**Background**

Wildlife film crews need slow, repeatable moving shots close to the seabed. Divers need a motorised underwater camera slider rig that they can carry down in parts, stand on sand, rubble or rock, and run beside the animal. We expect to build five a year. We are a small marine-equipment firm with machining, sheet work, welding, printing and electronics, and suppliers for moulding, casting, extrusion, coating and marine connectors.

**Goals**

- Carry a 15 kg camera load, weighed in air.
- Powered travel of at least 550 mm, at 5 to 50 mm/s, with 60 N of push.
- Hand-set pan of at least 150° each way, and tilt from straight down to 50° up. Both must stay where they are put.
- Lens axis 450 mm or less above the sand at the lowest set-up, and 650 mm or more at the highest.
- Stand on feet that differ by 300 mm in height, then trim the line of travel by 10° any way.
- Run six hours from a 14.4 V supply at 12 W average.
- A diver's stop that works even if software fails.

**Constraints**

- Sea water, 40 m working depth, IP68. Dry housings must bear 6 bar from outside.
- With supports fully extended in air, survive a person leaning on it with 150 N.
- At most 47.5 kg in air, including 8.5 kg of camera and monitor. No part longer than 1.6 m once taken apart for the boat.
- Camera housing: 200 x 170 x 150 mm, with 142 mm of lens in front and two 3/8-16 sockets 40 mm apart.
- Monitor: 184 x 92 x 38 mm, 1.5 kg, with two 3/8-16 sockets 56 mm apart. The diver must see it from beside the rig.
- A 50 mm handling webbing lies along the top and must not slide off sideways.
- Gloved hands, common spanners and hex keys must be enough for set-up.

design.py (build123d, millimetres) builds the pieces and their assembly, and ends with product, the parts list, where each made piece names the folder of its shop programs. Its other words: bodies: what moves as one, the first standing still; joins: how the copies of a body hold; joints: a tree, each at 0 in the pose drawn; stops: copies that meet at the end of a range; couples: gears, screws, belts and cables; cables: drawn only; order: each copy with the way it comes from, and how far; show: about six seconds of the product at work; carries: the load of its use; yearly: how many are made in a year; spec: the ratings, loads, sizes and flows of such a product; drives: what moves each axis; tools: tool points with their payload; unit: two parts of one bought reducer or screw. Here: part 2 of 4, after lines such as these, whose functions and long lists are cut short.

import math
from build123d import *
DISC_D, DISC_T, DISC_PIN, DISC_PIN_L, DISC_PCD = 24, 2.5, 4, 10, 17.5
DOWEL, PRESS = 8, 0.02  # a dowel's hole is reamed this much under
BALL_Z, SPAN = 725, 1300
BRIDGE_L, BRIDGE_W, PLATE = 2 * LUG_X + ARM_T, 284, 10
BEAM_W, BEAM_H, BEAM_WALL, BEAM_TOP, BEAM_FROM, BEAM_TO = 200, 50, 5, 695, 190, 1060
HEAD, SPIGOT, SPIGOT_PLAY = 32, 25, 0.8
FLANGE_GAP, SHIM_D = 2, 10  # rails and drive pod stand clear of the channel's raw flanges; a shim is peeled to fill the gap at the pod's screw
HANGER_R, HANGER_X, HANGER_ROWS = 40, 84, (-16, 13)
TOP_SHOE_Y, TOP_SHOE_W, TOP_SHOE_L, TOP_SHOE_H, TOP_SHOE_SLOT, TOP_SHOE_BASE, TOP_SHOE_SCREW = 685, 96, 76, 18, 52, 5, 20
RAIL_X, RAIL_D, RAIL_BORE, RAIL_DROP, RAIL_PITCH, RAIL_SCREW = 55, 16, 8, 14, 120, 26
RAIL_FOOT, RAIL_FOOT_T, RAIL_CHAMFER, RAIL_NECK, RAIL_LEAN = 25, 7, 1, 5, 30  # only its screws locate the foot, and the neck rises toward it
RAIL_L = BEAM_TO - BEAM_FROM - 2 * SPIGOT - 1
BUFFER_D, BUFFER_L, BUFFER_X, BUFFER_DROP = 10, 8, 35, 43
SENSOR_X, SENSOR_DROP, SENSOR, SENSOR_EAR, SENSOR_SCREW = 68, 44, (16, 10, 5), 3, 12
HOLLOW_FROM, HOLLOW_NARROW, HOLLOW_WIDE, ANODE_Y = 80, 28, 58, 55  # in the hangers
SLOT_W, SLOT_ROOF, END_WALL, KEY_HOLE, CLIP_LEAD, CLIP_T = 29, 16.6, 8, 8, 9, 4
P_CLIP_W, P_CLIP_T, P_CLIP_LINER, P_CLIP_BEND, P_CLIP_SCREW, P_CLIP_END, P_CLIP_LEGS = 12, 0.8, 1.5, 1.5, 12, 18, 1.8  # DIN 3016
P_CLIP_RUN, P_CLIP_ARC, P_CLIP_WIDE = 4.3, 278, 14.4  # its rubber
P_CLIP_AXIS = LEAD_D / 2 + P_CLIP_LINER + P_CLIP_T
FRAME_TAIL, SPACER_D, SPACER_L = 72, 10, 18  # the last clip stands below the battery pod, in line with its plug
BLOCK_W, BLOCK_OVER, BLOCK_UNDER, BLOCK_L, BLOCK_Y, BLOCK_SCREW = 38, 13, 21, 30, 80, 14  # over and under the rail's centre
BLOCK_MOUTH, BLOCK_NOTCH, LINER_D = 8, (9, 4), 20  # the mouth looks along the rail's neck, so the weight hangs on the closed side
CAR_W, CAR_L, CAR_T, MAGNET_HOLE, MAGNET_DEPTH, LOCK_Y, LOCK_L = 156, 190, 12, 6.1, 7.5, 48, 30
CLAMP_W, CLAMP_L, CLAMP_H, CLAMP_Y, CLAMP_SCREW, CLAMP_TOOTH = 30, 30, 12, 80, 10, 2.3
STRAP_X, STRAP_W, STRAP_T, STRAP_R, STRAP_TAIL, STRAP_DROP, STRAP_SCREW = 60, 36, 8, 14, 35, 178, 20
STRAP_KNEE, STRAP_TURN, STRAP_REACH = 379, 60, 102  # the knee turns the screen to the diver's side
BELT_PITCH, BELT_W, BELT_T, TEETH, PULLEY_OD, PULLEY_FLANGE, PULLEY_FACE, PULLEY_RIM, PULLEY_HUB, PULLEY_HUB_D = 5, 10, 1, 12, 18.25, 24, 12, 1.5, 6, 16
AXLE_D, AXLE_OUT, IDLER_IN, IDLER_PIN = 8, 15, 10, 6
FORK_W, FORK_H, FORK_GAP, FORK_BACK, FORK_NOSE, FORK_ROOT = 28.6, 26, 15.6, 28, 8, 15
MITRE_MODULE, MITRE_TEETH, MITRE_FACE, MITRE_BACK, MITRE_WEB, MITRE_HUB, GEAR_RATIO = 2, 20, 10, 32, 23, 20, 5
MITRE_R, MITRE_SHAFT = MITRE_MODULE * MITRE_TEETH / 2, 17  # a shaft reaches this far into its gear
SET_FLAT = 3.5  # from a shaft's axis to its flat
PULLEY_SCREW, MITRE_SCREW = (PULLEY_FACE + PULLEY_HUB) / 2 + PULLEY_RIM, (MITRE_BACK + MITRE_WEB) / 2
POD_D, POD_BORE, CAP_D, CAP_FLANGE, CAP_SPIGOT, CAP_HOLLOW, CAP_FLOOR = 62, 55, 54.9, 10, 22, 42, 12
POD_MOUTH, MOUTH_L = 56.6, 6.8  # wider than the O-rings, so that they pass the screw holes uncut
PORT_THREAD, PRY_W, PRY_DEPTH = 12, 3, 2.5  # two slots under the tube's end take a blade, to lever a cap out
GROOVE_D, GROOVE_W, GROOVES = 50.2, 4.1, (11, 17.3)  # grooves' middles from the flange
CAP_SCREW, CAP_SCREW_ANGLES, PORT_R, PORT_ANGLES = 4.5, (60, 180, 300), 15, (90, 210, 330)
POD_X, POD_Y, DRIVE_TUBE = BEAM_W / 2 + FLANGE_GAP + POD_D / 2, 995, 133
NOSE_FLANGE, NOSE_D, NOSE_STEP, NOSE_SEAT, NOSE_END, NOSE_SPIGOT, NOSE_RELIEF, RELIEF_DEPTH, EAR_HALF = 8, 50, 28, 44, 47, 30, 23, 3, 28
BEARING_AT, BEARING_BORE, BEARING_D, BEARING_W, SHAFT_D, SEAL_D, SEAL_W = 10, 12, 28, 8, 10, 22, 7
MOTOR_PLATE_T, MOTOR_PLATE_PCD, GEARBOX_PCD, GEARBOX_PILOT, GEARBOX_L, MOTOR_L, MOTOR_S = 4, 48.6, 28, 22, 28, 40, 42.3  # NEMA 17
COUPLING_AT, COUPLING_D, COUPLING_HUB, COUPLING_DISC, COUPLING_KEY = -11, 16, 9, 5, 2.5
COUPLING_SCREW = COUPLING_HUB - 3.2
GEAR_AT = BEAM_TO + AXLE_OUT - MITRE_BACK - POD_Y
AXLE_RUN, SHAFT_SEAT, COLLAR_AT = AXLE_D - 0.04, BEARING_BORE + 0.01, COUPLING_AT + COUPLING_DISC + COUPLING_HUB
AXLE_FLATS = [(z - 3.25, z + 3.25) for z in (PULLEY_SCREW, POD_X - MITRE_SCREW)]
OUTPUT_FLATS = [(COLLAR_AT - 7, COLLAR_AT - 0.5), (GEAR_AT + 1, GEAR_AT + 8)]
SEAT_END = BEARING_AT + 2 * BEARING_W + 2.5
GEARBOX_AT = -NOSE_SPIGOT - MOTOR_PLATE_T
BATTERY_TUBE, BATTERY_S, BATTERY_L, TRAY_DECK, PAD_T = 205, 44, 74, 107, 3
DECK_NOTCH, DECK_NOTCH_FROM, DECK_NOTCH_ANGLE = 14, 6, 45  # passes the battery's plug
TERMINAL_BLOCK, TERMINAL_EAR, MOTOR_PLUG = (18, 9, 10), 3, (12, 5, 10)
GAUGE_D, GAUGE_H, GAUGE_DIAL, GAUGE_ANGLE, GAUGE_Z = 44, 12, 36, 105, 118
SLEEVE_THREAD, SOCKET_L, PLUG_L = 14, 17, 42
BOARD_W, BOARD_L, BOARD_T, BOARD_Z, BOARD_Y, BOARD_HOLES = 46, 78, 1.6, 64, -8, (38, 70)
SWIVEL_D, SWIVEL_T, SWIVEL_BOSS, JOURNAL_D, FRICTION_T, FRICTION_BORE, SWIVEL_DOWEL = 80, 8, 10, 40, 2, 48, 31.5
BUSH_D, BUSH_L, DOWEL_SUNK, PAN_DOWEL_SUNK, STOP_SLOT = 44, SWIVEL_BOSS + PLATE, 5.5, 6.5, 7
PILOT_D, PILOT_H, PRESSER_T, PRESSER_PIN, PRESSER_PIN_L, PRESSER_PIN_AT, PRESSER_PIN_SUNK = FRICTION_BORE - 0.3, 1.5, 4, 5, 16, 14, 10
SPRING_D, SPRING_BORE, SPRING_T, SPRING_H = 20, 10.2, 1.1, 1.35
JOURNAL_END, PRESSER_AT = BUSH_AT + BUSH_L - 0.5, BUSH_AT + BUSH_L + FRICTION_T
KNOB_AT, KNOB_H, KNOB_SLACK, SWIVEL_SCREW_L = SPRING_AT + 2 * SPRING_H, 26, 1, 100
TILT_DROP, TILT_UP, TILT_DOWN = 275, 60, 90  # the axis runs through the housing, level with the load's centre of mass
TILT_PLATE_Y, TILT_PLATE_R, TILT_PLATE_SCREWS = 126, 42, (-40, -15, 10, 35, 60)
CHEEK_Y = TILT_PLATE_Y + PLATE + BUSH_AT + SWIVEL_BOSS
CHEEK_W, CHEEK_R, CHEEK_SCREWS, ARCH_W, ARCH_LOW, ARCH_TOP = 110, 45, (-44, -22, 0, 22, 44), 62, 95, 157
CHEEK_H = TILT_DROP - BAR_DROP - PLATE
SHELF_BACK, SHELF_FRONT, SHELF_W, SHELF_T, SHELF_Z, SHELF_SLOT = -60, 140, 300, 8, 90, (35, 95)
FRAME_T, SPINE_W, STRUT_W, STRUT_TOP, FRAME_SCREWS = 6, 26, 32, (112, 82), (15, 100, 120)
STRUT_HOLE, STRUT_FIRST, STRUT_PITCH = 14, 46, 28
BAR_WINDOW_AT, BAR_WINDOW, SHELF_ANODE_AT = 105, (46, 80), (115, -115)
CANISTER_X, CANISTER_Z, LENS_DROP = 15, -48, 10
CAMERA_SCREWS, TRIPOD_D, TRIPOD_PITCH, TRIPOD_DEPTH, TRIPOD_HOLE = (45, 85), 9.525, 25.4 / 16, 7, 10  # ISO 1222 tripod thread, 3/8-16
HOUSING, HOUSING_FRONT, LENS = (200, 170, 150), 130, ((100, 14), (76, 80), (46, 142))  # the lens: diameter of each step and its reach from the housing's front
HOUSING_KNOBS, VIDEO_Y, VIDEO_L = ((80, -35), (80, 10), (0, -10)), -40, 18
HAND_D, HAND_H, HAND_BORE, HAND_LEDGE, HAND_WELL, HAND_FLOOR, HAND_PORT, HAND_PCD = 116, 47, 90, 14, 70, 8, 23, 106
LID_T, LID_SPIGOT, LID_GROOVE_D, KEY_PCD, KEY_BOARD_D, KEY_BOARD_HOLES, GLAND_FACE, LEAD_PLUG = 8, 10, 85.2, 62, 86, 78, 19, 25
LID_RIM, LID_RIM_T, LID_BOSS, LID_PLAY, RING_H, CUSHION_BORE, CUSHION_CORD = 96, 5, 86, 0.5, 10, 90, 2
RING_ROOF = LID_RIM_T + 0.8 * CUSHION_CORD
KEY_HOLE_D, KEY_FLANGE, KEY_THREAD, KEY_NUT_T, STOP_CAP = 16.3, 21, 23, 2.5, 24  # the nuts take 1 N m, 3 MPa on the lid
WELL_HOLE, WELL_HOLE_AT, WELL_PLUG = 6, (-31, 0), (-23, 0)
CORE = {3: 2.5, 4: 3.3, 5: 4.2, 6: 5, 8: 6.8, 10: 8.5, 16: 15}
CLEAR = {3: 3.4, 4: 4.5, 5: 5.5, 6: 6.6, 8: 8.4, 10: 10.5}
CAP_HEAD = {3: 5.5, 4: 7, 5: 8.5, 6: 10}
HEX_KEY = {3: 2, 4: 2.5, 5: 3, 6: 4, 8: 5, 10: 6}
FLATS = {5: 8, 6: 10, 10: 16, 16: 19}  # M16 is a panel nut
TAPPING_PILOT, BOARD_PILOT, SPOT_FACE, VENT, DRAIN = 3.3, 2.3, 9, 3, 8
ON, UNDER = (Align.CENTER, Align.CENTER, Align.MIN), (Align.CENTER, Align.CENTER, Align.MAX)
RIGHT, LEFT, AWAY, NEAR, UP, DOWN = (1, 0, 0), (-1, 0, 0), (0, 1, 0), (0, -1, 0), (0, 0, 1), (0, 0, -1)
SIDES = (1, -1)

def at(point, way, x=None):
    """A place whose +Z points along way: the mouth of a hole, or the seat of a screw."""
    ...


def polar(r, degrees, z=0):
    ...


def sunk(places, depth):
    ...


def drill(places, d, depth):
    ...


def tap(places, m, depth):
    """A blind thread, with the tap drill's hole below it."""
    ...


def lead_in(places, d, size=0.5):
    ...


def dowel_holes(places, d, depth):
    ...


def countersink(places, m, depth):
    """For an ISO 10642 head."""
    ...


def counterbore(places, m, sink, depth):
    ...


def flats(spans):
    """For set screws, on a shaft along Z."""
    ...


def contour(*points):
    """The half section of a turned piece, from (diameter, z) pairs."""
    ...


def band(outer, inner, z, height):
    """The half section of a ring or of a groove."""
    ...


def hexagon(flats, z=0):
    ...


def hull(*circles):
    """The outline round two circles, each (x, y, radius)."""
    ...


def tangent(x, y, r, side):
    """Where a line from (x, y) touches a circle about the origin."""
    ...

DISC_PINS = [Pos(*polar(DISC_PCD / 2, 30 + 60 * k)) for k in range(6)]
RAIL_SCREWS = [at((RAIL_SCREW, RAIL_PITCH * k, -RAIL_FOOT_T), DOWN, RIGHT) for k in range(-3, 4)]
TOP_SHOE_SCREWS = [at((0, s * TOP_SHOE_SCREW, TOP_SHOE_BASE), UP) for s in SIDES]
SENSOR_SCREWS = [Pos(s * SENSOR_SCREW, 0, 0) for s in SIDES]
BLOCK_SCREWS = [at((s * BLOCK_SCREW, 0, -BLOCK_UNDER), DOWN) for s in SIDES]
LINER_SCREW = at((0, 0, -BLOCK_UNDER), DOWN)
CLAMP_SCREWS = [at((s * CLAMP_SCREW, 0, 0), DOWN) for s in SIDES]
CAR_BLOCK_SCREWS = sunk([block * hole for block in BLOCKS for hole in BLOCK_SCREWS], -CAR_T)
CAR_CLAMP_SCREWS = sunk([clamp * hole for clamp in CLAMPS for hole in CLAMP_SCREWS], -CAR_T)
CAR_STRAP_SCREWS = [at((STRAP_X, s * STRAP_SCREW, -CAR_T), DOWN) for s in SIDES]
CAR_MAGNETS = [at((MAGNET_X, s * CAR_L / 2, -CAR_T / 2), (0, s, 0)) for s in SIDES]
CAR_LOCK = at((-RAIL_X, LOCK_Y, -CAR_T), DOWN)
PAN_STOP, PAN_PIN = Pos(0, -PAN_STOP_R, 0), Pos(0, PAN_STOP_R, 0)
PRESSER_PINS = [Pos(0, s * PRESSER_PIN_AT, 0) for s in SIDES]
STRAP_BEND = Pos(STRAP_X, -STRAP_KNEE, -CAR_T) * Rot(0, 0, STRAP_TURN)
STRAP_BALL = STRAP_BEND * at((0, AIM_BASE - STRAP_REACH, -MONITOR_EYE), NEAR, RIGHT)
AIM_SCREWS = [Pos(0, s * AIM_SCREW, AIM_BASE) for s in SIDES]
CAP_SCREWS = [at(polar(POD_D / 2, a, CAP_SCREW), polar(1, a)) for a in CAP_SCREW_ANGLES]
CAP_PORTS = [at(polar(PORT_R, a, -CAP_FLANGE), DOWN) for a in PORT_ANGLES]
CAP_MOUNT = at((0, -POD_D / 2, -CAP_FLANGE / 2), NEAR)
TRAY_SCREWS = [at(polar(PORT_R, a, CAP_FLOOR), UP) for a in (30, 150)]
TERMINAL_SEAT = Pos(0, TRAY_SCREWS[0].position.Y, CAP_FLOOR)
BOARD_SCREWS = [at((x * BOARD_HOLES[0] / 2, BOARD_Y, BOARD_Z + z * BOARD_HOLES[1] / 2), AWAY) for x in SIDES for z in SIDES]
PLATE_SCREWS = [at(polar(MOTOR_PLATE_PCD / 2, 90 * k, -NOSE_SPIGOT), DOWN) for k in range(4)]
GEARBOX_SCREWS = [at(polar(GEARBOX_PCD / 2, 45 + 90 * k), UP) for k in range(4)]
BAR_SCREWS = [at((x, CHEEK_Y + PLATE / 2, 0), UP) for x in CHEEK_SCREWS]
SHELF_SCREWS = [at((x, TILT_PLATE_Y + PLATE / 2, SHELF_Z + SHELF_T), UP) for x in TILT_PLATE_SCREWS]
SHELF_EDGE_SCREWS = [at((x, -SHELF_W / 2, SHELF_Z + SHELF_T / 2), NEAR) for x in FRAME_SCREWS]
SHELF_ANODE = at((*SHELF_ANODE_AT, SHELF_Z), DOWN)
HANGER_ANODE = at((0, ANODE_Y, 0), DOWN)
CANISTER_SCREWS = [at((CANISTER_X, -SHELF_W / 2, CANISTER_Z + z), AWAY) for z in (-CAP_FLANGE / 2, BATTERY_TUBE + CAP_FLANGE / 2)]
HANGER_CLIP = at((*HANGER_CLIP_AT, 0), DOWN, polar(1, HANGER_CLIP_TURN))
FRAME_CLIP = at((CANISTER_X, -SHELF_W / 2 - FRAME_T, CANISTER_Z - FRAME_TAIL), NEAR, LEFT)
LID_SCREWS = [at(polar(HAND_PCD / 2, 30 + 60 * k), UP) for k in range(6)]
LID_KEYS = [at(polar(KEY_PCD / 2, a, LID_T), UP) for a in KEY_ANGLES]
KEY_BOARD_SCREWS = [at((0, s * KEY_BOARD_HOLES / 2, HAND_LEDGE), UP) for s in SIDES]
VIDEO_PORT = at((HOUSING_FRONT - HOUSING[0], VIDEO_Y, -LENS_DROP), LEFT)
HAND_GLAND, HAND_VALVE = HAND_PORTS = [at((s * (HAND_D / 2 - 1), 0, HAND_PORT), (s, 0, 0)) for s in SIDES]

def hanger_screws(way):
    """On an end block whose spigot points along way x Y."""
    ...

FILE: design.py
def hanger(reach):
    """Origin under the ball; reach is the distance to the beam's end."""
    wide = reach - HEAD
    with BuildPart() as plate:
        with BuildSketch() as plan:
            left, right = tangent(-BEAM_W / 2, wide, HANGER_R, 1), tangent(BEAM_W / 2, wide, HANGER_R, -1)
            Polygon(left, right, (BEAM_W / 2, wide), (BEAM_W / 2, reach + SPIGOT), (-BEAM_W / 2, reach + SPIGOT), (-BEAM_W / 2, wide), align=None)
            fillet(plan.vertices().group_by(Axis.Y)[-1], 5)
            Circle(HANGER_R)
            with BuildSketch(mode=Mode.SUBTRACT) as window:
                Polygon((-HOLLOW_NARROW, HOLLOW_FROM), (HOLLOW_NARROW, HOLLOW_FROM), (HOLLOW_WIDE, wide - 5), (-HOLLOW_WIDE, wide - 5), align=None)
                fillet(window.vertices(), 10)
        extrude(amount=PLATE)
        drill([Pos(0, 0, PLATE)], 10, PLATE)
        drill([HANGER_ANODE], 5, PLATE)
        countersink([Pos(0, reach, PLATE) * hole for hole in hanger_screws(1)], 6, PLATE)
    return plate.part


def make_near_hanger():
    return hanger(BEAM_FROM)


def make_far_hanger():
    with BuildPart() as plate:
        add(hanger(SPAN - BEAM_TO))
        drill([HANGER_CLIP], 5, PLATE)
    return plate.part


def make_top_shoe():
    with BuildPart() as shoe:
        with BuildSketch():
            RectangleRounded(TOP_SHOE_W, TOP_SHOE_L, 4)
        extrude(amount=TOP_SHOE_H)
        with Locations((0, 0, TOP_SHOE_BASE)):
            Box(TOP_SHOE_SLOT, TOP_SHOE_L, TOP_SHOE_H, align=ON, mode=Mode.SUBTRACT)
        drill(TOP_SHOE_SCREWS, CLEAR[5], TOP_SHOE_BASE)
    return shoe.part


# ================================================================ Carriage and belt
def make_carriage_plate():
    with BuildPart() as plate:
        with BuildSketch():
            RectangleRounded(CAR_W, CAR_L, 6)
        extrude(amount=-CAR_T)
        counterbore(CAR_BLOCK_SCREWS, 5, 5.5, CAR_T)
        counterbore(CAR_CLAMP_SCREWS, 4, 4.5, CAR_T)
        countersink([Pos()], 10, CAR_T)
        drill(CAR_STRAP_SCREWS, 5, CAR_T)
        drill([CAR_LOCK], 6, CAR_T)
        dowel_holes([at((SWIVEL_DOWEL, 0, -CAR_T), DOWN)], DOWEL, PAN_DOWEL_SUNK)
        dowel_holes([PAN_STOP * at((0, 0, -CAR_T), DOWN)], DOWEL, CAR_T)
        drill(CAR_MAGNETS, MAGNET_HOLE, MAGNET_DEPTH)  # the magnets are potted in with epoxy
    return plate.part


def make_bearing_block():
    with BuildPart() as block:
        with BuildSketch(Plane.XZ) as end:
            with Locations((0, -BLOCK_UNDER)):
                Rectangle(BLOCK_W, BLOCK_UNDER + BLOCK_OVER, align=(Align.CENTER, Align.MIN))
            chamfer(end.vertices().group_by(Axis.Y)[-1].sort_by(Axis.X)[0], 5)
            with Locations(BLOCK_NOTCH):  # clears the rail's foot
                Rectangle(BLOCK_W, BLOCK_OVER, align=Align.MIN, mode=Mode.SUBTRACT)
            Circle(LINER_D / 2, mode=Mode.SUBTRACT)
            Rectangle(BLOCK_W, BLOCK_MOUTH, rotation=RAIL_LEAN, align=(Align.MIN, Align.CENTER), mode=Mode.SUBTRACT)
        extrude(amount=BLOCK_L / 2, both=True)
        tap(BLOCK_SCREWS, 5, 11)
        drill([LINER_SCREW], 3, BLOCK_UNDER)
        lead_in([at((0, BLOCK_L / 2, 0), AWAY)], LINER_D)
    return block.part


def make_belt_clamp():
    """Holds six teeth of one end of the belt down on the carriage plate."""
    with BuildPart() as clamp:
        Box(CLAMP_W, CLAMP_L, CLAMP_H, align=ON)
        Box(BELT_W + 0.4, CLAMP_L, BELT_T + 0.1, align=ON, mode=Mode.SUBTRACT)
        with BuildSketch():
            with GridLocations(0, BELT_PITCH, 1, 6):
                SlotOverall(BELT_W + 3, 2.7)
        extrude(amount=CLAMP_TOOTH, mode=Mode.SUBTRACT)
        drill(CLAMP_SCREWS, 4, CLAMP_H)
    return clamp.part


def make_tension_fork():
    """Origin on the idler's axis."""
    with BuildPart() as fork:
        with BuildSketch() as plan:
            with Locations((0, FORK_NOSE)):
                Rectangle(FORK_W, FORK_BACK + FORK_NOSE, align=(Align.CENTER, Align.MAX))
            chamfer(plan.vertices().group_by(Axis.Y)[0], 4)
            with Locations((0, -FORK_ROOT)):
                RectangleRounded(FORK_GAP, FORK_BACK + FORK_NOSE, 4.5, align=(Align.CENTER, Align.MIN), mode=Mode.SUBTRACT)
        extrude(amount=FORK_H / 2, both=True)
        dowel_holes([at((FORK_W / 2, 0, 0), RIGHT)], IDLER_PIN, FORK_W)
        drill([at((0, -FORK_BACK, 0), NEAR)], 5, FORK_BACK - FORK_ROOT)
    return fork.part


def make_cross_shaft():
    """Along Z; z = 0 is the belt's middle."""
    start, end, d = -PULLEY_FACE / 2 - PULLEY_RIM, POD_X - MITRE_BACK + MITRE_SHAFT, AXLE_RUN
    with BuildPart() as shaft:
        revolve(contour((0, start), (d - 1, start), (d, start + 0.5), (d, end - 0.5), (d - 1, end), (0, end)))
        flats(AXLE_FLATS)
    return shaft.part


def make_monitor_arm():
    """In the carriage's coordinates."""
    out = -STRAP_REACH - STRAP_T
    with BuildPart() as strap:
        with BuildSketch(Plane.XY.offset(-CAR_T)):
            with Locations((STRAP_X, -STRAP_KNEE)):
                Rectangle(STRAP_W, STRAP_KNEE + STRAP_TAIL, align=(Align.CENTER, Align.MIN))
                Circle(STRAP_W / 2)
        extrude(amount=-STRAP_T)
        with BuildSketch(Plane(STRAP_BEND * Plane.YZ.location)) as side:
            Polygon((0, 0), (out, 0), (out, -STRAP_DROP), (-STRAP_REACH, -STRAP_DROP), (-STRAP_REACH, -STRAP_T), (0, -STRAP_T), align=None)
            for corner, radius in (((out, 0), STRAP_R + STRAP_T), ((-STRAP_REACH, -STRAP_T), STRAP_R)):
                fillet(side.vertices().sort_by_distance(corner)[0], radius)
        extrude(amount=STRAP_W / 2, both=True)
        countersink(sunk(CAR_STRAP_SCREWS, -STRAP_T), 5, STRAP_T)
        drill(sunk([STRAP_BALL * hole for hole in AIM_SCREWS], -STRAP_T), CLEAR[5], STRAP_T)
    return strap.part


# ================================================================ Pods
def pod_tube(length):
    mouth = [(POD_MOUTH + 0.6, 0), (POD_MOUTH, 0.8), (POD_MOUTH, MOUTH_L), (POD_BORE, MOUTH_L + 2.2)]
    with BuildPart() as tube:
        revolve(contour(*mouth[::-1], (POD_D, 0), (POD_D, length), *[(d, length - z) for d, z in mouth]))
        drill(CAP_SCREWS + [at((0, 0, length), DOWN, LEFT) * hole for hole in CAP_SCREWS], CLEAR[3], 5)
    return tube.part


def make_drive_tube():
    return pod_tube(DRIVE_TUBE)


def make_battery_tube():
    return pod_tube(BATTERY_TUBE)


def cap_blank(flange, spigot):
    """The flange lies below z = 0, the spigot above; the screws sit outside the O-rings."""
    collar = POD_MOUTH - 0.2
    with BuildPart() as cap:
        revolve(contour((0, -flange), (POD_D - 2, -flange), (POD_D, 1 - flange), (POD_D, 0), (collar, 0), (collar, MOUTH_L - 0.2), (CAP_D, MOUTH_L + 0.6),
                        (CAP_D, spigot - 1), (CAP_D - 0.6, spigot), (0, spigot)))
        for z in GROOVES:
            revolve(band(POD_D, GROOVE_D, z - GROOVE_W / 2, GROOVE_W), mode=Mode.SUBTRACT)
        tap(sunk(CAP_SCREWS, (POD_D - collar) / 2), 3, 6)
        with GridLocations(POD_D, 0, 2, 1):
            Box(2 * PRY_DEPTH, POD_D, PRY_W, align=UNDER, mode=Mode.SUBTRACT)
    return cap.part


def make_pod_cap():
    with BuildPart() as cap:
        add(cap_blank(CAP_FLANGE, CAP_SPIGOT))
        drill([Pos(0, 0, CAP_SPIGOT)], CAP_HOLLOW, CAP_SPIGOT - CAP_FLOOR)
        drill(CAP_PORTS, 10, PORT_THREAD + 2)
        drill(CAP_PORTS, CORE[10], CAP_FLANGE + CAP_FLOOR)
        tap([CAP_MOUNT], 5, 9)
        tap(TRAY_SCREWS, 3, 6)
    return cap.part


def make_blind_cap():
    """Closes the battery pod's top; its one port takes the relief valve."""
    with BuildPart() as cap:
        add(cap_blank(CAP_FLANGE, CAP_SPIGOT))
        drill([Pos(0, 0, CAP_SPIGOT)], CAP_HOLLOW, CAP_SPIGOT - CAP_FLOOR)
        drill([at((0, 0, -CAP_FLANGE), DOWN)], 10, PORT_THREAD + 2)
        drill([at((0, 0, -CAP_FLANGE), DOWN)], CORE[10], CAP_FLANGE + CAP_FLOOR)
        tap([CAP_MOUNT], 5, 9)
    return cap.part


def make_drive_cap():
    """z = 0 at the tube's end, +Z toward the gears. Two 6001 bearings lie behind two 10 x 22 x 7 seals; the room between the seals is packed with grease."""
    seals, wall = NOSE_END - 2 * SEAL_W, BEARING_AT + 2 * BEARING_W
    with BuildPart() as cap:
        add(at((0, 0, 0), DOWN, LEFT) * cap_blank(NOSE_FLANGE, NOSE_SPIGOT))
        revolve(contour((0, NOSE_FLANGE), (NOSE_D, NOSE_FLANGE), (NOSE_D, NOSE_STEP), (NOSE_SEAT - 0.04, NOSE_STEP), (NOSE_SEAT - 0.04, NOSE_END - 0.5), (NOSE_SEAT - 1.04, NOSE_END), (0, NOSE_END)))
        revolve(contour((0, -NOSE_SPIGOT), (36, -NOSE_SPIGOT), (36, 4 - NOSE_SPIGOT), (30, 4 - NOSE_SPIGOT), (30, BEARING_AT - 5), (BEARING_D + 1, BEARING_AT - 5), (BEARING_D, BEARING_AT - 4),
                        (BEARING_D, wall), (NOSE_RELIEF, wall), (NOSE_RELIEF, wall + RELIEF_DEPTH), (SHAFT_D + 1, wall + RELIEF_DEPTH), (SHAFT_D + 1, seals), (SEAL_D, seals), (SEAL_D, NOSE_END - 1), (SEAL_D + 0.6, NOSE_END), (0, NOSE_END)), mode=Mode.SUBTRACT)
        revolve(band(29.4, 20, BEARING_AT - 1.3, 1.3), mode=Mode.SUBTRACT)  # DIN 472 groove
        tap(PLATE_SCREWS, 3, 7)
    return cap.part


def make_output_shaft():
    """In the drive cap's coordinates. The seals run on hard chrome, on a land that the bearings pass without touching."""
    start, hub, clip, end = COUPLING_AT + COUPLING_DISC + COUPLING_KEY, COLLAR_AT, BEARING_AT + 2 * BEARING_W, GEAR_AT + MITRE_SHAFT
    d, collar = AXLE_D - 0.02, BEARING_BORE + 3
    with BuildPart() as shaft:
        revolve(contour((0, start + 0.5), (d - 0.6, start + 0.5), (d, start + 0.8), (d, hub), (collar, hub), (collar, BEARING_AT), (SHAFT_SEAT, BEARING_AT), (SHAFT_SEAT, SEAT_END - 0.4),
                        (SHAFT_SEAT - 0.8, SEAT_END), (SHAFT_D, SEAT_END), (SHAFT_D, GEAR_AT - 1.5), (SHAFT_D - 1, GEAR_AT), (d, GEAR_AT), (d, end - 0.5), (d - 1, end), (0, end)))
        revolve(band(collar, 11.5, clip, 1.1), mode=Mode.SUBTRACT)  # DIN 471 groove
        flats(OUTPUT_FLATS)
    return shaft.part


def make_motor_plate():
    with BuildPart() as plate:
        Cylinder(POD_BORE / 2 - 0.2, MOTOR_PLATE_T, align=ON)
        drill([Pos(0, 0, MOTOR_PLATE_T)], GEARBOX_PILOT + 0.1, MOTOR_PLATE_T)
        lead_in([at((0, 0, 0), DOWN)], GEARBOX_PILOT + 0.1)
        drill([Pos(0, 0, MOTOR_PLATE_T) * hole for hole in GEARBOX_SCREWS] + [Pos(0, 0, NOSE_SPIGOT) * hole for hole in PLATE_SCREWS], CLEAR[3], MOTOR_PLATE_T)
    return plate.part


def make_tray():
    """Stands on the battery pod's lower cap: the board on its back, the battery between its four fingers."""
    with BuildPart() as tray:
        with Locations((0, 0, CAP_FLOOR)):
            Cylinder(CAP_HOLLOW / 2 - 0.5, 3, align=ON)
        with Locations((0, 0, TRAY_DECK)):
            Cylinder(POD_BORE / 2 - 0.5, 3, align=UNDER)
        with BuildSketch(Plane.XZ.offset(-BOARD_Y + 4)):
            Polygon((-12, CAP_FLOOR + 1), (12, CAP_FLOOR + 1), (12, CAP_SPIGOT + 1), (22, CAP_SPIGOT + 1), (22, TRAY_DECK - 1), (-22, TRAY_DECK - 1), (-22, CAP_SPIGOT + 1), (-12, CAP_SPIGOT + 1), align=None)
        extrude(amount=3)
        with Locations(*BOARD_SCREWS):
            Cylinder(3, 7, align=UNDER)
        drill(BOARD_SCREWS, BOARD_PILOT, 7)
        with BuildSketch(Plane.XY.offset(TRAY_DECK)):
            with PolarLocations(BATTERY_S / 2 + 1.7, 4):
                Rectangle(3, 14)
        extrude(amount=30)
        drill([Pos(*polar(PORT_R, a, CAP_FLOOR + 3)) for a in PORT_ANGLES], CORE[10], 3)
        drill(sunk(TRAY_SCREWS, -3), CLEAR[3], 3)
        drill([Pos(0, 0, TRAY_DECK - CAP_FLOOR) * hole for hole in TRAY_SCREWS], 9, 3)  # for the driver
        with Locations(Rot(0, 0, DECK_NOTCH_ANGLE) * Pos(DECK_NOTCH_FROM, 0, TRAY_DECK)):
            Box(POD_BORE / 2, DECK_NOTCH, 3, align=(Align.MIN, Align.CENTER, Align.MAX), mode=Mode.SUBTRACT)
    return tray.part


def make_main_board():
    with BuildPart() as board:
        Box(BOARD_W, BOARD_L, BOARD_T, align=ON)
        with GridLocations(*BOARD_HOLES, 2, 2):
            Hole(1.6)
    return board.part


# ================================================================ Hanger
def make_swivel_hub():
    """For pan and tilt alike."""
    step, journal = SWIVEL_T + PILOT_H, JOURNAL_D - 0.08
    with BuildPart() as hub:
        revolve(contour((10, 0), (SWIVEL_D, 0), (SWIVEL_D, SWIVEL_T - 0.5), (SWIVEL_D - 1, SWIVEL_T), (PILOT_D, SWIVEL_T), (PILOT_D, step),
                        (journal, step), (journal, JOURNAL_END - 0.5), (journal - 1, JOURNAL_END), (10, JOURNAL_END)))
        drill([Pos(SWIVEL_DOWEL, 0, SWIVEL_T)], DOWEL + 0.1, SWIVEL_T)
        dowel_holes(sunk(PRESSER_PINS, -JOURNAL_END), PRESSER_PIN, PRESSER_PIN_SUNK)
    return hub.part


def make_swivel_washer():
    """It slides on two pins in the journal's end, so that the turning arm cannot drag the knob round."""
    rim = SWIVEL_D - 2
    with BuildPart() as washer:
        revolve(contour((CLEAR[10], -PILOT_H), (PILOT_D, -PILOT_H), (PILOT_D, 0), (rim, 0), (rim, PRESSER_T - 1), (rim - 2, PRESSER_T), (CLEAR[10], PRESSER_T)))
        drill(sunk(PRESSER_PINS, -PRESSER_T), PRESSER_PIN + 0.1, PRESSER_T + PILOT_H)
    return washer.part


def make_slip_washer():
    with BuildPart() as washer:
        revolve(band(SWIVEL_D - 2, FRICTION_BORE, 0, FRICTION_T))
    return washer.part


def make_friction_washer():
    """A slip washer with a hole for the swivel hub's dowel."""
    with BuildPart() as washer:
        add(make_slip_washer())
        drill([Pos(SWIVEL_DOWEL, 0, FRICTION_T)], DOWEL + 0.4, FRICTION_T)
    return washer.part


def make_yoke_bar():
    """Origin on the pan axis, on its top, under the boss."""
    end = CHEEK_Y + PLATE + 3
    with BuildPart() as bar:
        with BuildSketch() as plan:
            Polygon(tangent(-CHEEK_W / 2, end, TILT_PLATE_R, 1), tangent(CHEEK_W / 2, end, TILT_PLATE_R, -1), (CHEEK_W / 2, end), (-CHEEK_W / 2, end), align=None)
            fillet(plan.vertices().group_by(Axis.Y)[-1], 3)
            Circle(TILT_PLATE_R)
            with Locations((0, BAR_WINDOW_AT)):
                RectangleRounded(*BAR_WINDOW, 15, mode=Mode.SUBTRACT)
        extrude(amount=-PLATE)
        Cylinder(SWIVEL_D / 2, SWIVEL_BOSS, align=ON)
        drill([Pos(0, 0, SWIVEL_BOSS)], BUSH_D, BUSH_L)
        lead_in([Pos(0, 0, SWIVEL_BOSS)], BUSH_D)
        dowel_holes([PAN_PIN], DOWEL, PLATE)
        countersink(BAR_SCREWS, 5, PLATE)
    return bar.part


def make_cheek():
    """In the tilt's coordinates."""
    with BuildPart() as cheek:
        with BuildSketch(Plane.XZ.offset(-CHEEK_Y)):
            Polygon(tangent(-CHEEK_W / 2, SHELF_Z, CHEEK_R, 1), tangent(CHEEK_W / 2, SHELF_Z, CHEEK_R, -1), (CHEEK_W / 2, SHELF_Z), (CHEEK_W / 2, CHEEK_H), (-CHEEK_W / 2, CHEEK_H), (-CHEEK_W / 2, SHELF_Z), align=None)
            Circle(CHEEK_R)
            with BuildSketch(mode=Mode.SUBTRACT) as arch:
                with Locations((0, ARCH_LOW)):
                    Rectangle(ARCH_W, ARCH_TOP - ARCH_LOW, align=(Align.CENTER, Align.MIN))
                fillet(arch.vertices().group_by(Axis.Y)[-1], ARCH_W / 2 - 2)
                fillet(arch.vertices().group_by(Axis.Y)[0], 6)
        extrude(amount=-PLATE)
        bore = [at((0, CHEEK_Y - SWIVEL_BOSS, 0), NEAR)]
        with Locations(*bore):
            Cylinder(SWIVEL_D / 2, SWIVEL_BOSS, align=UNDER)
        with BuildSketch(Plane.XZ.offset(SWIVEL_BOSS - CHEEK_Y)):  # ends the tilt, and its floor shuts the stop pin in
            SlotArc(Edge.make_circle(SWIVEL_DOWEL, start_angle=270 - TILT_DOWN, end_angle=270 + TILT_UP), DOWEL + 0.4)
        extrude(amount=-STOP_SLOT, mode=Mode.SUBTRACT)
        drill(bore, BUSH_D, BUSH_L)
        lead_in(bore, BUSH_D)
        tap([Pos(0, 0, CHEEK_H) * hole for hole in BAR_SCREWS], 5, 12)
    return cheek.part


def make_tilt_plate():
    left, right = TILT_PLATE_SCREWS[0] - 10, TILT_PLATE_SCREWS[-1] + 10
    with BuildPart() as plate:
        with BuildSketch(Plane.XZ.offset(-TILT_PLATE_Y)):
            Polygon(tangent(left, SHELF_Z - 22, TILT_PLATE_R, 1), tangent(right, SHELF_Z - 22, TILT_PLATE_R, -1), (right, SHELF_Z - 22), (right, SHELF_Z), (left, SHELF_Z), (left, SHELF_Z - 22), align=None)
            Circle(TILT_PLATE_R)
        extrude(amount=-PLATE)
        countersink([at((0, TILT_PLATE_Y, 0), NEAR)], 10, PLATE)
        dowel_holes([at((0, TILT_PLATE_Y + PLATE, -SWIVEL_DOWEL), AWAY)], DOWEL, DOWEL_SUNK)
        tap(sunk(SHELF_SCREWS, SHELF_T), 5, 14)
    return plate.part


def make_shelf():
    with BuildPart() as shelf:
        with BuildSketch(Plane.XY.offset(SHELF_Z)) as plan:
            with Locations((SHELF_BACK, 0)):
                Rectangle(SHELF_FRONT - SHELF_BACK, SHELF_W, align=(Align.MIN, Align.CENTER))
            chamfer(plan.vertices(), 10)
            with Locations((sum(SHELF_SLOT) / 2, 0)):
                SlotCenterToCenter(SHELF_SLOT[1] - SHELF_SLOT[0], TRIPOD_HOLE, mode=Mode.SUBTRACT)
        extrude(amount=SHELF_T)
        countersink(SHELF_SCREWS, 5, SHELF_T)
        tap(SHELF_EDGE_SCREWS, 4, 12)
        drill([SHELF_ANODE], 5, SHELF_T)
    return shelf.part


def make_pod_frame():
    """The spine that carries the battery pod, and its holed strut."""
    low, high = CANISTER_Z - CAP_FLANGE / 2, CANISTER_Z + BATTERY_TUBE + CAP_FLANGE / 2
    foot, top = Vector(CANISTER_X + 3, low + 3), Vector(STRUT_TOP)
    spine, strut = hull((CANISTER_X, low, SPINE_W / 2), (CANISTER_X, high, SPINE_W / 2)), hull((foot.X, foot.Y, STRUT_W / 2), (top.X, top.Y, STRUT_W / 2))
    tail = hull((CANISTER_X, low, SPINE_W / 2), (CANISTER_X, CANISTER_Z - FRAME_TAIL, SPACER_D / 2 + 3))  # for the umbilical's clip
    with BuildPart() as frame:
        with BuildSketch(Plane.XZ.offset(SHELF_W / 2)):
            add([spine, strut, tail])
            with Locations((sum(FRAME_SCREWS[1:]) / 2, SHELF_Z + SHELF_T / 2 - 2)):
                RectangleRounded(40, 18, 4)
            with Locations(*[top + (foot - top).normalized() * (STRUT_FIRST + STRUT_PITCH * k) for k in range(3)]):
                Circle(STRUT_HOLE / 2, mode=Mode.SUBTRACT)
        extrude(amount=FRAME_T)
        countersink(sunk(SHELF_EDGE_SCREWS, -FRAME_T), 4, FRAME_T)
        drill(CANISTER_SCREWS, CLEAR[5], FRAME_T)
        drill([FRAME_CLIP], 5, FRAME_T)
    return frame.part

# ================================================================ Hand control
def make_hand_case():
    with BuildPart() as case:
        revolve(contour((0, 0), (HAND_D - 6, 0), (HAND_D, 3), (HAND_D, HAND_H), (HAND_BORE + 1, HAND_H), (HAND_BORE, HAND_H - 1.8), (HAND_BORE, HAND_LEDGE), (HAND_WELL, HAND_LEDGE), (HAND_WELL, HAND_FLOOR), (0, HAND_FLOOR)))
        tap([Pos(0, 0, HAND_H) * hole for hole in LID_SCREWS], 4, 14)
        tap(KEY_BOARD_SCREWS, 3, 7.5)
        drill(sunk(HAND_PORTS, -1), GLAND_FACE, 1)
        drill(HAND_PORTS, 10, 14)
    return case.part


def make_hand_lid():
    """Clear, so that the lamps and the display show through it. It has no thread, and no screw passes through it."""
    with BuildPart() as lid:
        revolve(contour((0, LID_T), (LID_BOSS - 1, LID_T), (LID_BOSS, LID_T - 0.5), (LID_BOSS, LID_RIM_T), (LID_RIM, LID_RIM_T), (LID_RIM, 0),
                        (HAND_BORE - 0.2, 0), (HAND_BORE - 0.2, 1 - LID_SPIGOT), (HAND_BORE - 0.8, -LID_SPIGOT), (0, -LID_SPIGOT)))
        revolve(band(HAND_BORE, LID_GROOVE_D, -(LID_SPIGOT + GROOVE_W) / 2, GROOVE_W), mode=Mode.SUBTRACT)
        drill(LID_KEYS, KEY_HOLE_D, LID_T + LID_SPIGOT)
    return lid.part


def make_lid_ring():
    """It holds the lid in, and takes the screws' load."""
    recess, opening = LID_RIM + LID_PLAY, LID_BOSS + LID_PLAY
    with BuildPart() as ring:
        revolve(contour((recess + 1, 0), (HAND_D, 0), (HAND_D, RING_H - 1), (HAND_D - 2, RING_H), (opening, RING_H), (opening, RING_ROOF), (recess, RING_ROOF), (recess, 0.5)))
        drill(sunk(LID_SCREWS, -RING_H), CLEAR[4], RING_H)
    return ring.part


def make_key_board():
    with BuildPart() as board:
        Cylinder(KEY_BOARD_D / 2, BOARD_T, align=ON)
        with GridLocations(0, KEY_BOARD_HOLES, 1, 2):
            Hole(1.6)
        with Locations(WELL_HOLE_AT):  # lets water down to the leak probe, and its leads up
            Hole(WELL_HOLE / 2)
    return board.part


# ================================================================ Standard parts
def shank(d, length):
    return (0, -length), (0.8 * d, -length), (d, 0.1 * d - length)


def make_cap_screw(d, length):
    with BuildPart() as screw:
        revolve(contour(*shank(d, length), (d, 0), (CAP_HEAD[d], 0), (CAP_HEAD[d], 0.9 * d), (0.9 * CAP_HEAD[d], d), (0, d)))
        extrude(hexagon(HEX_KEY[d + 1] if d < 6 else 5, d), -0.55 * d, mode=Mode.SUBTRACT)
    return screw.part


def make_button_screw(d, length):
    head, high = d * (1.9 if d < 6 else 1.75), 0.55 * d
    with BuildPart() as screw:
        revolve(contour(*shank(d, length), (d, 0), (head, 0), (head, 0.15 * high), (0.88 * head, 0.5 * high), (0.68 * head, 0.82 * high), (0.45 * head, high), (0, high)))
        extrude(hexagon(HEX_KEY[d], high), -0.6 * high, mode=Mode.SUBTRACT)
    return screw.part


def make_flat_screw(d, length):
    with BuildPart() as screw:
        revolve(contour(*shank(d, length), (d, -0.62 * d), (2.24 * d, 0), (0, 0)))
        extrude(hexagon(HEX_KEY[d]), -0.44 * d, mode=Mode.SUBTRACT)
    return screw.part


def make_set_screw(d, length):
    with BuildPart() as screw:
        revolve(contour(*shank(d, length), (d, 0), (0, 0)))
        extrude(hexagon(d / 2), -0.4 * length, mode=Mode.SUBTRACT)
    return screw.part


def make_hex_bolt(d, length):
    high = 0.65 * d
    with BuildPart() as bolt:
        extrude(hexagon(FLATS[d]), high)
        revolve(contour((0, 0), (1.2 * FLATS[d], 0), (1.2 * FLATS[d], high - 0.13 * d), (0.95 * FLATS[d], high), (0, high)), mode=Mode.INTERSECT)
        revolve(contour(*shank(d, length), (d, 0), (0, 0)))
    return bolt.part


def make_tapping_screw(d, length):
    head = 1.9 * d
    with BuildPart() as screw:
        revolve(contour((0, -length), (0.2 * d, -length), (d, 0.8 * d - length), (d, 0), (head, 0), (head, 0.48 * d), (0.65 * head, 0.83 * d), (0, 0.83 * d)))
        with Locations((0, 0, 0.83 * d), Pos(0, 0, 0.83 * d) * Rot(0, 0, 90)):
            Box(d, 0.2 * d, 0.45 * d, align=UNDER, mode=Mode.SUBTRACT)
    return screw.part


def make_lock_nut(d):
    steel, high = {6: (5.2, 7), 10: (8.4, 11.4)}[d]
    with BuildPart() as nut:
        extrude(hexagon(FLATS[d]), steel)
        revolve(contour((0, steel), (0.94 * FLATS[d], steel), (0.8 * FLATS[d], high), (0, high)))
        drill([Pos(0, 0, high)], d, high)
    return nut.part


def make_thin_nut(d, high):
    with BuildPart() as nut:
        extrude(hexagon(FLATS[d]), high)
        Hole(d / 2)
    return nut.part


def make_washer(bore, outside, thickness):
    with BuildPart() as washer:
        revolve(band(outside, bore, 0, thickness))
    return washer.part


def make_dowel(d, length):
    with BuildPart() as pin:
        revolve(contour((0, 0), (0.8 * d, 0), (d, 0.1 * d), (d, length - 0.1 * d), (0.8 * d, length), (0, length)))
    return pin.part


def make_star_knob(across, thread):
    with BuildPart() as knob:
        with BuildSketch(Plane.XY.offset(9)) as star:
            Circle(across / 2)
            with PolarLocations(0.6 * across, 7):
                Circle(0.15 * across, mode=Mode.SUBTRACT)
        extrude(amount=KNOB_H - 9)
        revolve(contour((0, 9), (across - 12, 9), (across + 1, 14), (across + 1, KNOB_H - 6), (across - 6, KNOB_H - 2), (across - 18, KNOB_H), (0, KNOB_H)), mode=Mode.INTERSECT)
        revolve(contour((0, 0), (2.3 * thread, 0), (2.3 * thread, 6), (2.3 * thread + 6, 9), (0, 9)))
        drill([Pos(0, 0, KNOB_H)], thread, KNOB_H)
    return knob.part


def make_camera_screw(d, length):
    with BuildPart() as screw:
        revolve(contour(*shank(d, length), (d, 0), (2 * d, 0), (2 * d, 3), (2 * d - 2, 4), (0, 4)))
        with Locations((0, 0, 4)):
            Box(2 * d, 2, 2, align=UNDER, mode=Mode.SUBTRACT)
    return screw.part


def make_thumb_screw():
    with BuildPart() as screw:
        revolve(contour(*shank(6, LOCK_L), (6, 0), (23, 0), (24, 0.5), (24, 4.5), (23, 5), (0, 5)))
    return screw.part


def make_lock_disc(pin, length):  # 60 radial teeth, 0.8 deep, drawn as their pitch plane
    """It stands on z = 0, with its six pins below."""
    with BuildPart() as disc:
        revolve(band(DISC_D, CLEAR[10], 0, DISC_T))
        with Locations(*DISC_PINS):
            Cylinder(pin / 2, length, align=UNDER)
        chamfer(disc.edges().group_by(Axis.Z)[0], 0.3)
    return disc.part


def make_disc_spring():
    """As it is pressed; its outer edge stands on z = 0."""
    with BuildPart() as spring:
        revolve(contour((SPRING_D, 0), (SPRING_D, SPRING_T), (SPRING_BORE, SPRING_H), (SPRING_BORE, SPRING_H - SPRING_T)))
    return spring.part


def make_o_ring(bore, cord):
    with BuildPart() as ring:
        Torus((bore + cord) / 2, cord / 2)
    return ring.part


def make_circlip(outer, inner, thickness, lugs):
    """lugs: the diameter to which the plier lugs reach."""
    with BuildPart() as clip:
        with BuildSketch():
            Circle(max(outer, lugs) / 2)
            Rectangle(8, outer, align=(Align.CENTER, Align.MAX), mode=Mode.INTERSECT)
            Circle(outer / 2)
            Circle(min(inner, lugs) / 2, mode=Mode.SUBTRACT)
            with BuildSketch(mode=Mode.SUBTRACT):
                Circle(inner / 2)
                Rectangle(11, outer, align=(Align.CENTER, Align.MAX), mode=Mode.SUBTRACT)
            Rectangle(outer / 5, outer, align=(Align.CENTER, Align.MAX), mode=Mode.SUBTRACT)
        extrude(amount=thickness)
    return clip.part


def make_shaft_seal():
    """Its open side, with the spring, faces the water at +Z."""
    with BuildPart() as seal:
        revolve(contour((21.2, 0), (SEAL_D, 0.7), (SEAL_D, 6.3), (21.2, SEAL_W), (19, SEAL_W), (18.6, 2), (14.2, 2), (13.6, 3), (15.6, 4.6), (15, 6.2), (13.2, 6.6), (SHAFT_D, 5), (12.8, 2), (13, 0)))
    return seal.part


def make_bush():
    with BuildPart() as bush:
        revolve(contour((AXLE_D + 0.03, 1), (15, 1), (15, 0), (AXLE_D + 2, 0), (AXLE_D + 2, -9), (AXLE_D + 0.03, -9)))
    return bush.part


def make_rail():
    """Origin over the round's centre, level with the foot's back."""
    edge = BEAM_W / 2 - BEAM_WALL - FLANGE_GAP - RAIL_X
    with BuildPart() as rail:
        with BuildSketch(Plane.XZ) as end:
            with Locations((edge, 0)):
                Rectangle(RAIL_FOOT, RAIL_FOOT_T, align=Align.MAX)
            chamfer(end.vertices().sort_by_distance((edge, 0))[0], RAIL_CHAMFER)  # clears the channel's root
            with Locations((0, -RAIL_DROP)):
                Rectangle(RAIL_D + 3, RAIL_NECK, rotation=RAIL_LEAN, align=(Align.MIN, Align.CENTER))
                Circle(RAIL_D / 2)
                Circle(RAIL_BORE / 2, mode=Mode.SUBTRACT)
        extrude(amount=RAIL_L / 2, both=True)
        drill(RAIL_SCREWS, CLEAR[5], RAIL_FOOT_T)
    return rail.part


def make_liner(float_by):
    with BuildPart() as liner:
        with BuildSketch(Plane.XZ):
            Circle(LINER_D / 2)
            if float_by:
                SlotCenterToCenter(2 * float_by, RAIL_D + 0.1, mode=Mode.SUBTRACT)
            else:
                Circle(RAIL_D / 2 + 0.05, mode=Mode.SUBTRACT)
            Rectangle(LINER_D, BLOCK_MOUTH, rotation=RAIL_LEAN, align=(Align.MIN, Align.CENTER), mode=Mode.SUBTRACT)
        extrude(amount=BLOCK_L / 2, both=True)
        drill([LINER_SCREW], 3.05, BLOCK_UNDER - LINER_D / 2 + 1)  # locating dimple
    return liner.part


def make_pulley(bore, hub):
    """z = 0 is the belt's middle; the hub lies at +Z, its set screw along +X."""
    with BuildPart() as pulley:
        with BuildSketch():
            Circle(PULLEY_OD / 2)
            with PolarLocations(PULLEY_OD / 2, TEETH):
                Polygon((0.3, 1.7), (-1.95, 0.9), (-1.95, -0.9), (0.3, -1.7), align=None, mode=Mode.SUBTRACT)
        extrude(amount=PULLEY_FACE / 2, both=True)
        with Locations(*[(0, 0, s * (PULLEY_FACE + PULLEY_RIM) / 2) for s in SIDES]):
            Cylinder(PULLEY_FLANGE / 2, PULLEY_RIM)
        if hub:
            with Locations((0, 0, PULLEY_FACE / 2 + PULLEY_RIM)):
                Cylinder(PULLEY_HUB_D / 2, hub - 0.1, align=ON)
            drill([at((PULLEY_HUB_D / 2, 0, PULLEY_SCREW), RIGHT)], 4, PULLEY_HUB_D / 2)
        Hole(bore / 2)
    return pulley.part


def make_belt():  # an open, toothed length with both ends clamped on the carriage, drawn as a plain loop
    centres = BEAM_TO + AXLE_OUT - BEAM_FROM - IDLER_IN
    with BuildPart() as belt:
        with BuildSketch(Plane.YZ):
            with Locations((centres / 2, 0)):
                SlotCenterToCenter(centres, PULLEY_OD + 2 * BELT_T)
                SlotCenterToCenter(centres, PULLEY_OD, mode=Mode.SUBTRACT)
        extrude(amount=BELT_W / 2, both=True)
    return belt.part


def make_mitre_gear():
    """The cone's apex is the origin, the hub lies at +Z, its set screw along +X."""
    cone, slant = MITRE_R * math.sqrt(2), MITRE_MODULE / math.sqrt(2)
    toe = 1 - MITRE_FACE / cone
    flank = ((-1.5, 0.9), (-0.6, 0.86), (0, 0.72), (0.5, 0.54), (1, 0.3))  # height over the pitch cone and half thickness, in modules
    heel = [Vector(MITRE_R + h * slant, s * t * MITRE_MODULE, MITRE_R - h * slant) for s in SIDES for h, t in flank[::s]]
    tooth = Solid.make_loft([Wire.make_polygon([p * f for p in heel]) for f in (1, toe)], ruled=True)
    root_r, root_z = MITRE_R - 1.25 * slant, MITRE_R + 1.25 * slant
    with BuildPart() as gear:
        revolve(contour((0, toe * root_z + 0.5), (2 * toe * root_r - 1, toe * root_z + 0.5), (2 * toe * root_r, toe * root_z), (2 * root_r, root_z),
                        (2 * (root_r + root_z - MITRE_WEB), MITRE_WEB), (MITRE_HUB, MITRE_WEB), (MITRE_HUB, MITRE_BACK), (0, MITRE_BACK)))
        with PolarLocations(0, MITRE_TEETH):
            add(tooth)
        drill([Pos(0, 0, MITRE_BACK)], AXLE_D, MITRE_BACK)
        drill([at((MITRE_HUB / 2, 0, MITRE_SCREW), RIGHT)], 4, MITRE_HUB / 2)
    return gear.part


def make_coupling_hub():
    with BuildPart() as hub:
        revolve(band(COUPLING_D, AXLE_D, 0, COUPLING_HUB))
        Box(4.05, COUPLING_D, COUPLING_KEY, align=ON, mode=Mode.SUBTRACT)
        drill([at((COUPLING_D / 2, 0, COUPLING_SCREW), RIGHT)], 4, COUPLING_D / 2)
    return hub.part


def make_coupling_disc():
    with BuildPart() as disc:
        Cylinder(COUPLING_D / 2, COUPLING_DISC, align=ON)
        with Locations((0, 0, COUPLING_DISC)):
            Box(4, COUPLING_D - 1, COUPLING_KEY - 0.1, align=ON)
        Box(COUPLING_D - 1, 4, COUPLING_KEY - 0.1, align=UNDER)
    return disc.part


def motor_outline(z):
    with BuildSketch(Plane.XY.offset(z)) as square:
        Rectangle(MOTOR_S, MOTOR_S)
        chamfer(square.vertices(), 4.5)
    return square.sketch


def make_gearbox_case():
    """z = 0 is its output face."""
    with BuildPart() as case:
        extrude(motor_outline(-GEARBOX_L), 6)
        Cylinder(18, GEARBOX_L, align=UNDER)
        Cylinder(GEARBOX_PILOT / 2, 2, align=ON)
        revolve(contour((0, -GEARBOX_L), (24.4, -GEARBOX_L), (24.4, -9), (AXLE_D + 0.06, -9), (AXLE_D + 0.06, 2), (0, 2)), mode=Mode.SUBTRACT)
        drill(GEARBOX_SCREWS, 3, 6)
    return case.part


def make_gearbox_output():
    """Carrier, planets and shaft."""
    end = COUPLING_AT - COUPLING_KEY - 0.5 - GEARBOX_AT
    with BuildPart() as carrier:
        revolve(contour((0, -13), (23, -13), (23, -9.1), (AXLE_D, -9.1), (AXLE_D, end), (0, end)))
        with Locations((0, 0, -13)):
            with PolarLocations(7.6, 3):
                Cylinder(4.5, 9, align=UNDER)
        with Locations((SET_FLAT, 0, end)):
            Box(2, AXLE_D, 10, align=(Align.MIN, Align.CENTER, Align.MAX), mode=Mode.SUBTRACT)
    return carrier.part


def make_gearbox_sun():
    with BuildPart() as sun:
        revolve(contour((0, -13.1), (6, -13.1), (6, -22.5), (9, -22.5), (9, -27), (5, -27), (5, -23), (0, -23)))
    return sun.part


def make_motor_stator():
    """z = 0 is its flange."""
    with BuildPart() as stator:
        extrude(motor_outline(0), -MOTOR_L)
        revolve(contour((0, -MOTOR_L + 2), (5.06, -MOTOR_L + 2), (5.06, -32), (26, -32), (26, -8), (5.06, -8), (5.06, 0), (0, 0)), mode=Mode.SUBTRACT)
    return stator.part


def make_motor_rotor():
    with BuildPart() as rotor:
        revolve(contour((0, -37), (5, -37), (5, -31.9), (25.6, -31.9), (25.6, -8.1), (5, -8.1), (5, 5), (0, 5)))
    return rotor.part


def make_penetrator():
    """M10 bulkhead fitting; its O-ring lies under the hexagon."""
    with BuildPart() as gland:
        extrude(hexagon(16), 6)
        revolve(contour(*shank(10, PORT_THREAD), (10, 0), (14, 0), (14, 15), (11, 20), (0, 20)))
        Hole(2.75)
    return gland.part


def make_bulkhead_socket():
    """Its O-ring lies under the hexagon; the plug's sleeve screws onto the nose."""
    with BuildPart() as socket:
        extrude(hexagon(16), 5)
        revolve(contour(*shank(10, PORT_THREAD), (10, 0), (SLEEVE_THREAD, 0), (SLEEVE_THREAD, SOCKET_L - 1), (SLEEVE_THREAD - 2, SOCKET_L), (0, SOCKET_L)))
    return socket.part


def make_wet_plug():
    """In its socket's coordinates."""
    with BuildPart() as plug:
        revolve(contour((SLEEVE_THREAD, 6), (18, 6), (18, SOCKET_L + 5), (14, SOCKET_L + 7), (14, SOCKET_L + 14), (9, PLUG_L), (0, PLUG_L), (0, SOCKET_L), (SLEEVE_THREAD, SOCKET_L)))
    return plug.part


def make_port_plug(knob):
    with BuildPart() as plug:
        extrude(hexagon(16), 4)
        revolve(contour(*shank(10, PORT_THREAD), (10, 0), (14, 0), (14, 3 + knob), (12, 4 + knob), (0, 4 + knob)))
    return plug.part


def make_key(cap):
    """Sealed M16 panel switch."""
    with BuildPart() as key:
        revolve(contour(*shank(16, KEY_THREAD), (16, 0), (KEY_FLANGE, 0), (KEY_FLANGE, 2), *(((14, 2), (14, 9), (cap, 9), (cap, 13), (cap - 8, 17), (0, 17)) if cap else ((16, 3), (0, 2.4)))))
    return key.part


def make_limit_sensor():
    with BuildPart() as reed:
        Box(*SENSOR, align=ON)
        Box(2 * SENSOR_SCREW + 8, SENSOR[1], SENSOR_EAR, align=ON)
        drill(sunk(SENSOR_SCREWS, -SENSOR_EAR), CLEAR[3], SENSOR_EAR)
    return reed.part


def make_buffer():
    with BuildPart() as buffer:
        revolve(contour(*shank(4, 10), (4, 0), (BUFFER_D, 0), (BUFFER_D, BUFFER_L - 1), (BUFFER_D - 2, BUFFER_L), (0, BUFFER_L)))
    return buffer.part


def make_cable_clip():
    """It goes under a rail's screw; the lead snaps in from below."""
    with BuildPart() as clip:
        with BuildSketch(Plane.XZ):
            Rectangle(11, CLIP_T, align=(Align.CENTER, Align.MIN))
            with Locations((CLIP_LEAD, CLIP_T)):
                Rectangle(7, 2 * CLIP_T)
                Circle(1.6, mode=Mode.SUBTRACT)
                Rectangle(2.4, CLIP_T, align=(Align.CENTER, Align.MIN), mode=Mode.SUBTRACT)
        extrude(amount=6, both=True)
        drill([Pos(0, 0, CLIP_T)], CLEAR[5], CLIP_T)
    return clip.part


def make_p_clip():
    """The lead runs along Y over the origin, and the screw stands at +X."""
    loop, bend, upper = P_CLIP_AXIS - P_CLIP_T / 2, P_CLIP_BEND + P_CLIP_T / 2, P_CLIP_LEGS - P_CLIP_T / 2
    fall = math.degrees(math.asin((P_CLIP_AXIS - upper - bend) / (loop + bend)))
    heel = polar(loop + bend, fall)[0]
    with BuildPart() as clip:
        with BuildLine(Plane.XZ) as path:
            Line((P_CLIP_END, P_CLIP_T / 2), (0, P_CLIP_T / 2))
            CenterArc((0, P_CLIP_AXIS), loop, -90, -270 - fall)
            CenterArc((heel, upper + bend), bend, 180 - fall, 90 + fall)
            Line((heel, upper), (P_CLIP_END, upper))
        with BuildSketch(Plane(origin=(P_CLIP_END, 0, P_CLIP_T / 2), x_dir=AWAY, z_dir=LEFT)):
            Rectangle(P_CLIP_W, P_CLIP_T)
        sweep(path=path.line)
        drill([Pos(P_CLIP_SCREW, 0, P_CLIP_LEGS)], CLEAR[5], P_CLIP_LEGS)
        fillet(clip.edges().filter_by(Axis.Z).group_by(Axis.X)[-1], 0.4 * P_CLIP_W)
    return clip.part


def make_p_clip_liner():
    """A rubber channel over the band's edges; the screw presses its lips flat."""
    with BuildPart() as liner:
        with BuildSketch(Plane.YZ) as channel:
            with Locations((0, P_CLIP_LINER / 2)):
                Rectangle(P_CLIP_WIDE, 2 * P_CLIP_T + P_CLIP_LINER)
            with Locations((0, P_CLIP_T / 2)):
                Rectangle(P_CLIP_W + 0.1, P_CLIP_T + 0.1, mode=Mode.SUBTRACT)
            Rectangle(P_CLIP_W - 4, P_CLIP_T, align=(Align.CENTER, Align.MAX), mode=Mode.SUBTRACT)
        extrude(amount=P_CLIP_RUN)
        revolve(channel.sketch, axis=Axis((0, 0, P_CLIP_AXIS), AWAY), revolution_arc=P_CLIP_ARC)
        split(bisect_by=Plane.XY)
    return liner.part


def make_terminal_strip():
    """In the pod cap's coordinates. The motor's plug goes into its top."""
    with BuildPart() as strip:
        with Locations(TERMINAL_SEAT):
            Box(*TERMINAL_BLOCK, align=ON)
        with BuildSketch(Plane(TERMINAL_SEAT)):
            SlotCenterToCenter(2 * TRAY_SCREWS[0].position.X, TERMINAL_BLOCK[1])
        extrude(amount=TERMINAL_EAR)
        with Locations(TERMINAL_SEAT * Pos(0, 0, TERMINAL_BLOCK[2])):
            Box(MOTOR_PLUG[0], MOTOR_PLUG[1] - 2 * PRESS, MOTOR_PLUG[2], mode=Mode.SUBTRACT)
        drill(sunk(TRAY_SCREWS, -TERMINAL_EAR), CLEAR[3], TERMINAL_EAR)
    return strip.part


def make_motor_plug():
    with BuildPart() as plug:
        Box(*MOTOR_PLUG)
    return plug.part


def make_depth_gauge():
    """Origin on the battery tube's wall, which its saddle fits; the tube runs along X."""
    with BuildPart() as case:
        revolve(contour((0, -5), (GAUGE_D, -5), (GAUGE_D, GAUGE_H - 2), (GAUGE_D - 4, GAUGE_H), (GAUGE_DIAL, GAUGE_H), (GAUGE_DIAL, GAUGE_H - 3), (0, GAUGE_H - 3)))
        with Locations((0, 0, -POD_D / 2)):
            Cylinder(POD_D / 2, 2 * GAUGE_D, rotation=(0, 90, 0), mode=Mode.SUBTRACT)
    return case.part


def make_gauge_dial():  # dial, hand and glass are drawn as one
    with BuildPart() as dial:
        Cylinder(GAUGE_DIAL / 2, 1.5, align=ON)
        with Locations((0, 0, 1.5)):
            with PolarLocations(GAUGE_DIAL / 2 - 3.5, 13, angular_range=300, endpoint=True):
                Box(4, 0.6, 0.3, align=UNDER, mode=Mode.SUBTRACT)
            Box(GAUGE_DIAL / 2 - 6, 1, 0.6, rotation=(0, 0, 90), align=(Align.MIN, Align.CENTER, Align.MIN))
    return dial.part


def make_leak_probe():
    with BuildPart() as probe:
        Box(8, 5, 3, align=ON)
    return probe.part


def make_battery():
    with BuildPart() as pack:
        with BuildSketch():
            RectangleRounded(BATTERY_S, BATTERY_S, 11)
        extrude(amount=BATTERY_L)
    return pack.part


def make_camera():  # a hollow housing with the camera inside, drawn solid
    """Housing, port and lens tube, in the tilt's coordinates."""
    front = at((HOUSING_FRONT, 0, -LENS_DROP), RIGHT)
    with BuildPart() as camera:
        with Locations((HOUSING_FRONT - HOUSING[0] / 2, 0, -LENS_DROP)):
            Box(*HOUSING)
        fillet(camera.edges().filter_by(Axis.X), 35)
        fillet(camera.faces().sort_by(Axis.X)[0].edges() + camera.faces().sort_by(Axis.X)[-1].edges(), 10)
        with Locations((sum(CAMERA_SCREWS) / 2, 0, SHELF_Z)):
            Box(90, 44, 30, align=UNDER)
        with Locations(front):
            for d, length in LENS:
                Cylinder(d / 2, length, align=ON)
        with Locations(front * Pos(0, 0, LENS[1][1])):
            Cylinder(LENS[1][0] / 2 + 3, 14, align=UNDER)
        drill(sunk([front], -LENS[2][1]), LENS[2][0] - 8, 3)
        with Locations(*[at((x, -HOUSING[1] / 2, z), NEAR) for x, z in HOUSING_KNOBS]):
            Cylinder(11, 14, align=ON)
        with Locations(VIDEO_PORT):
            Cylinder(8, VIDEO_L, align=ON)
        drill([Pos(x, 0, SHELF_Z) for x in CAMERA_SCREWS], TRIPOD_D, TRIPOD_DEPTH)
    return camera.part
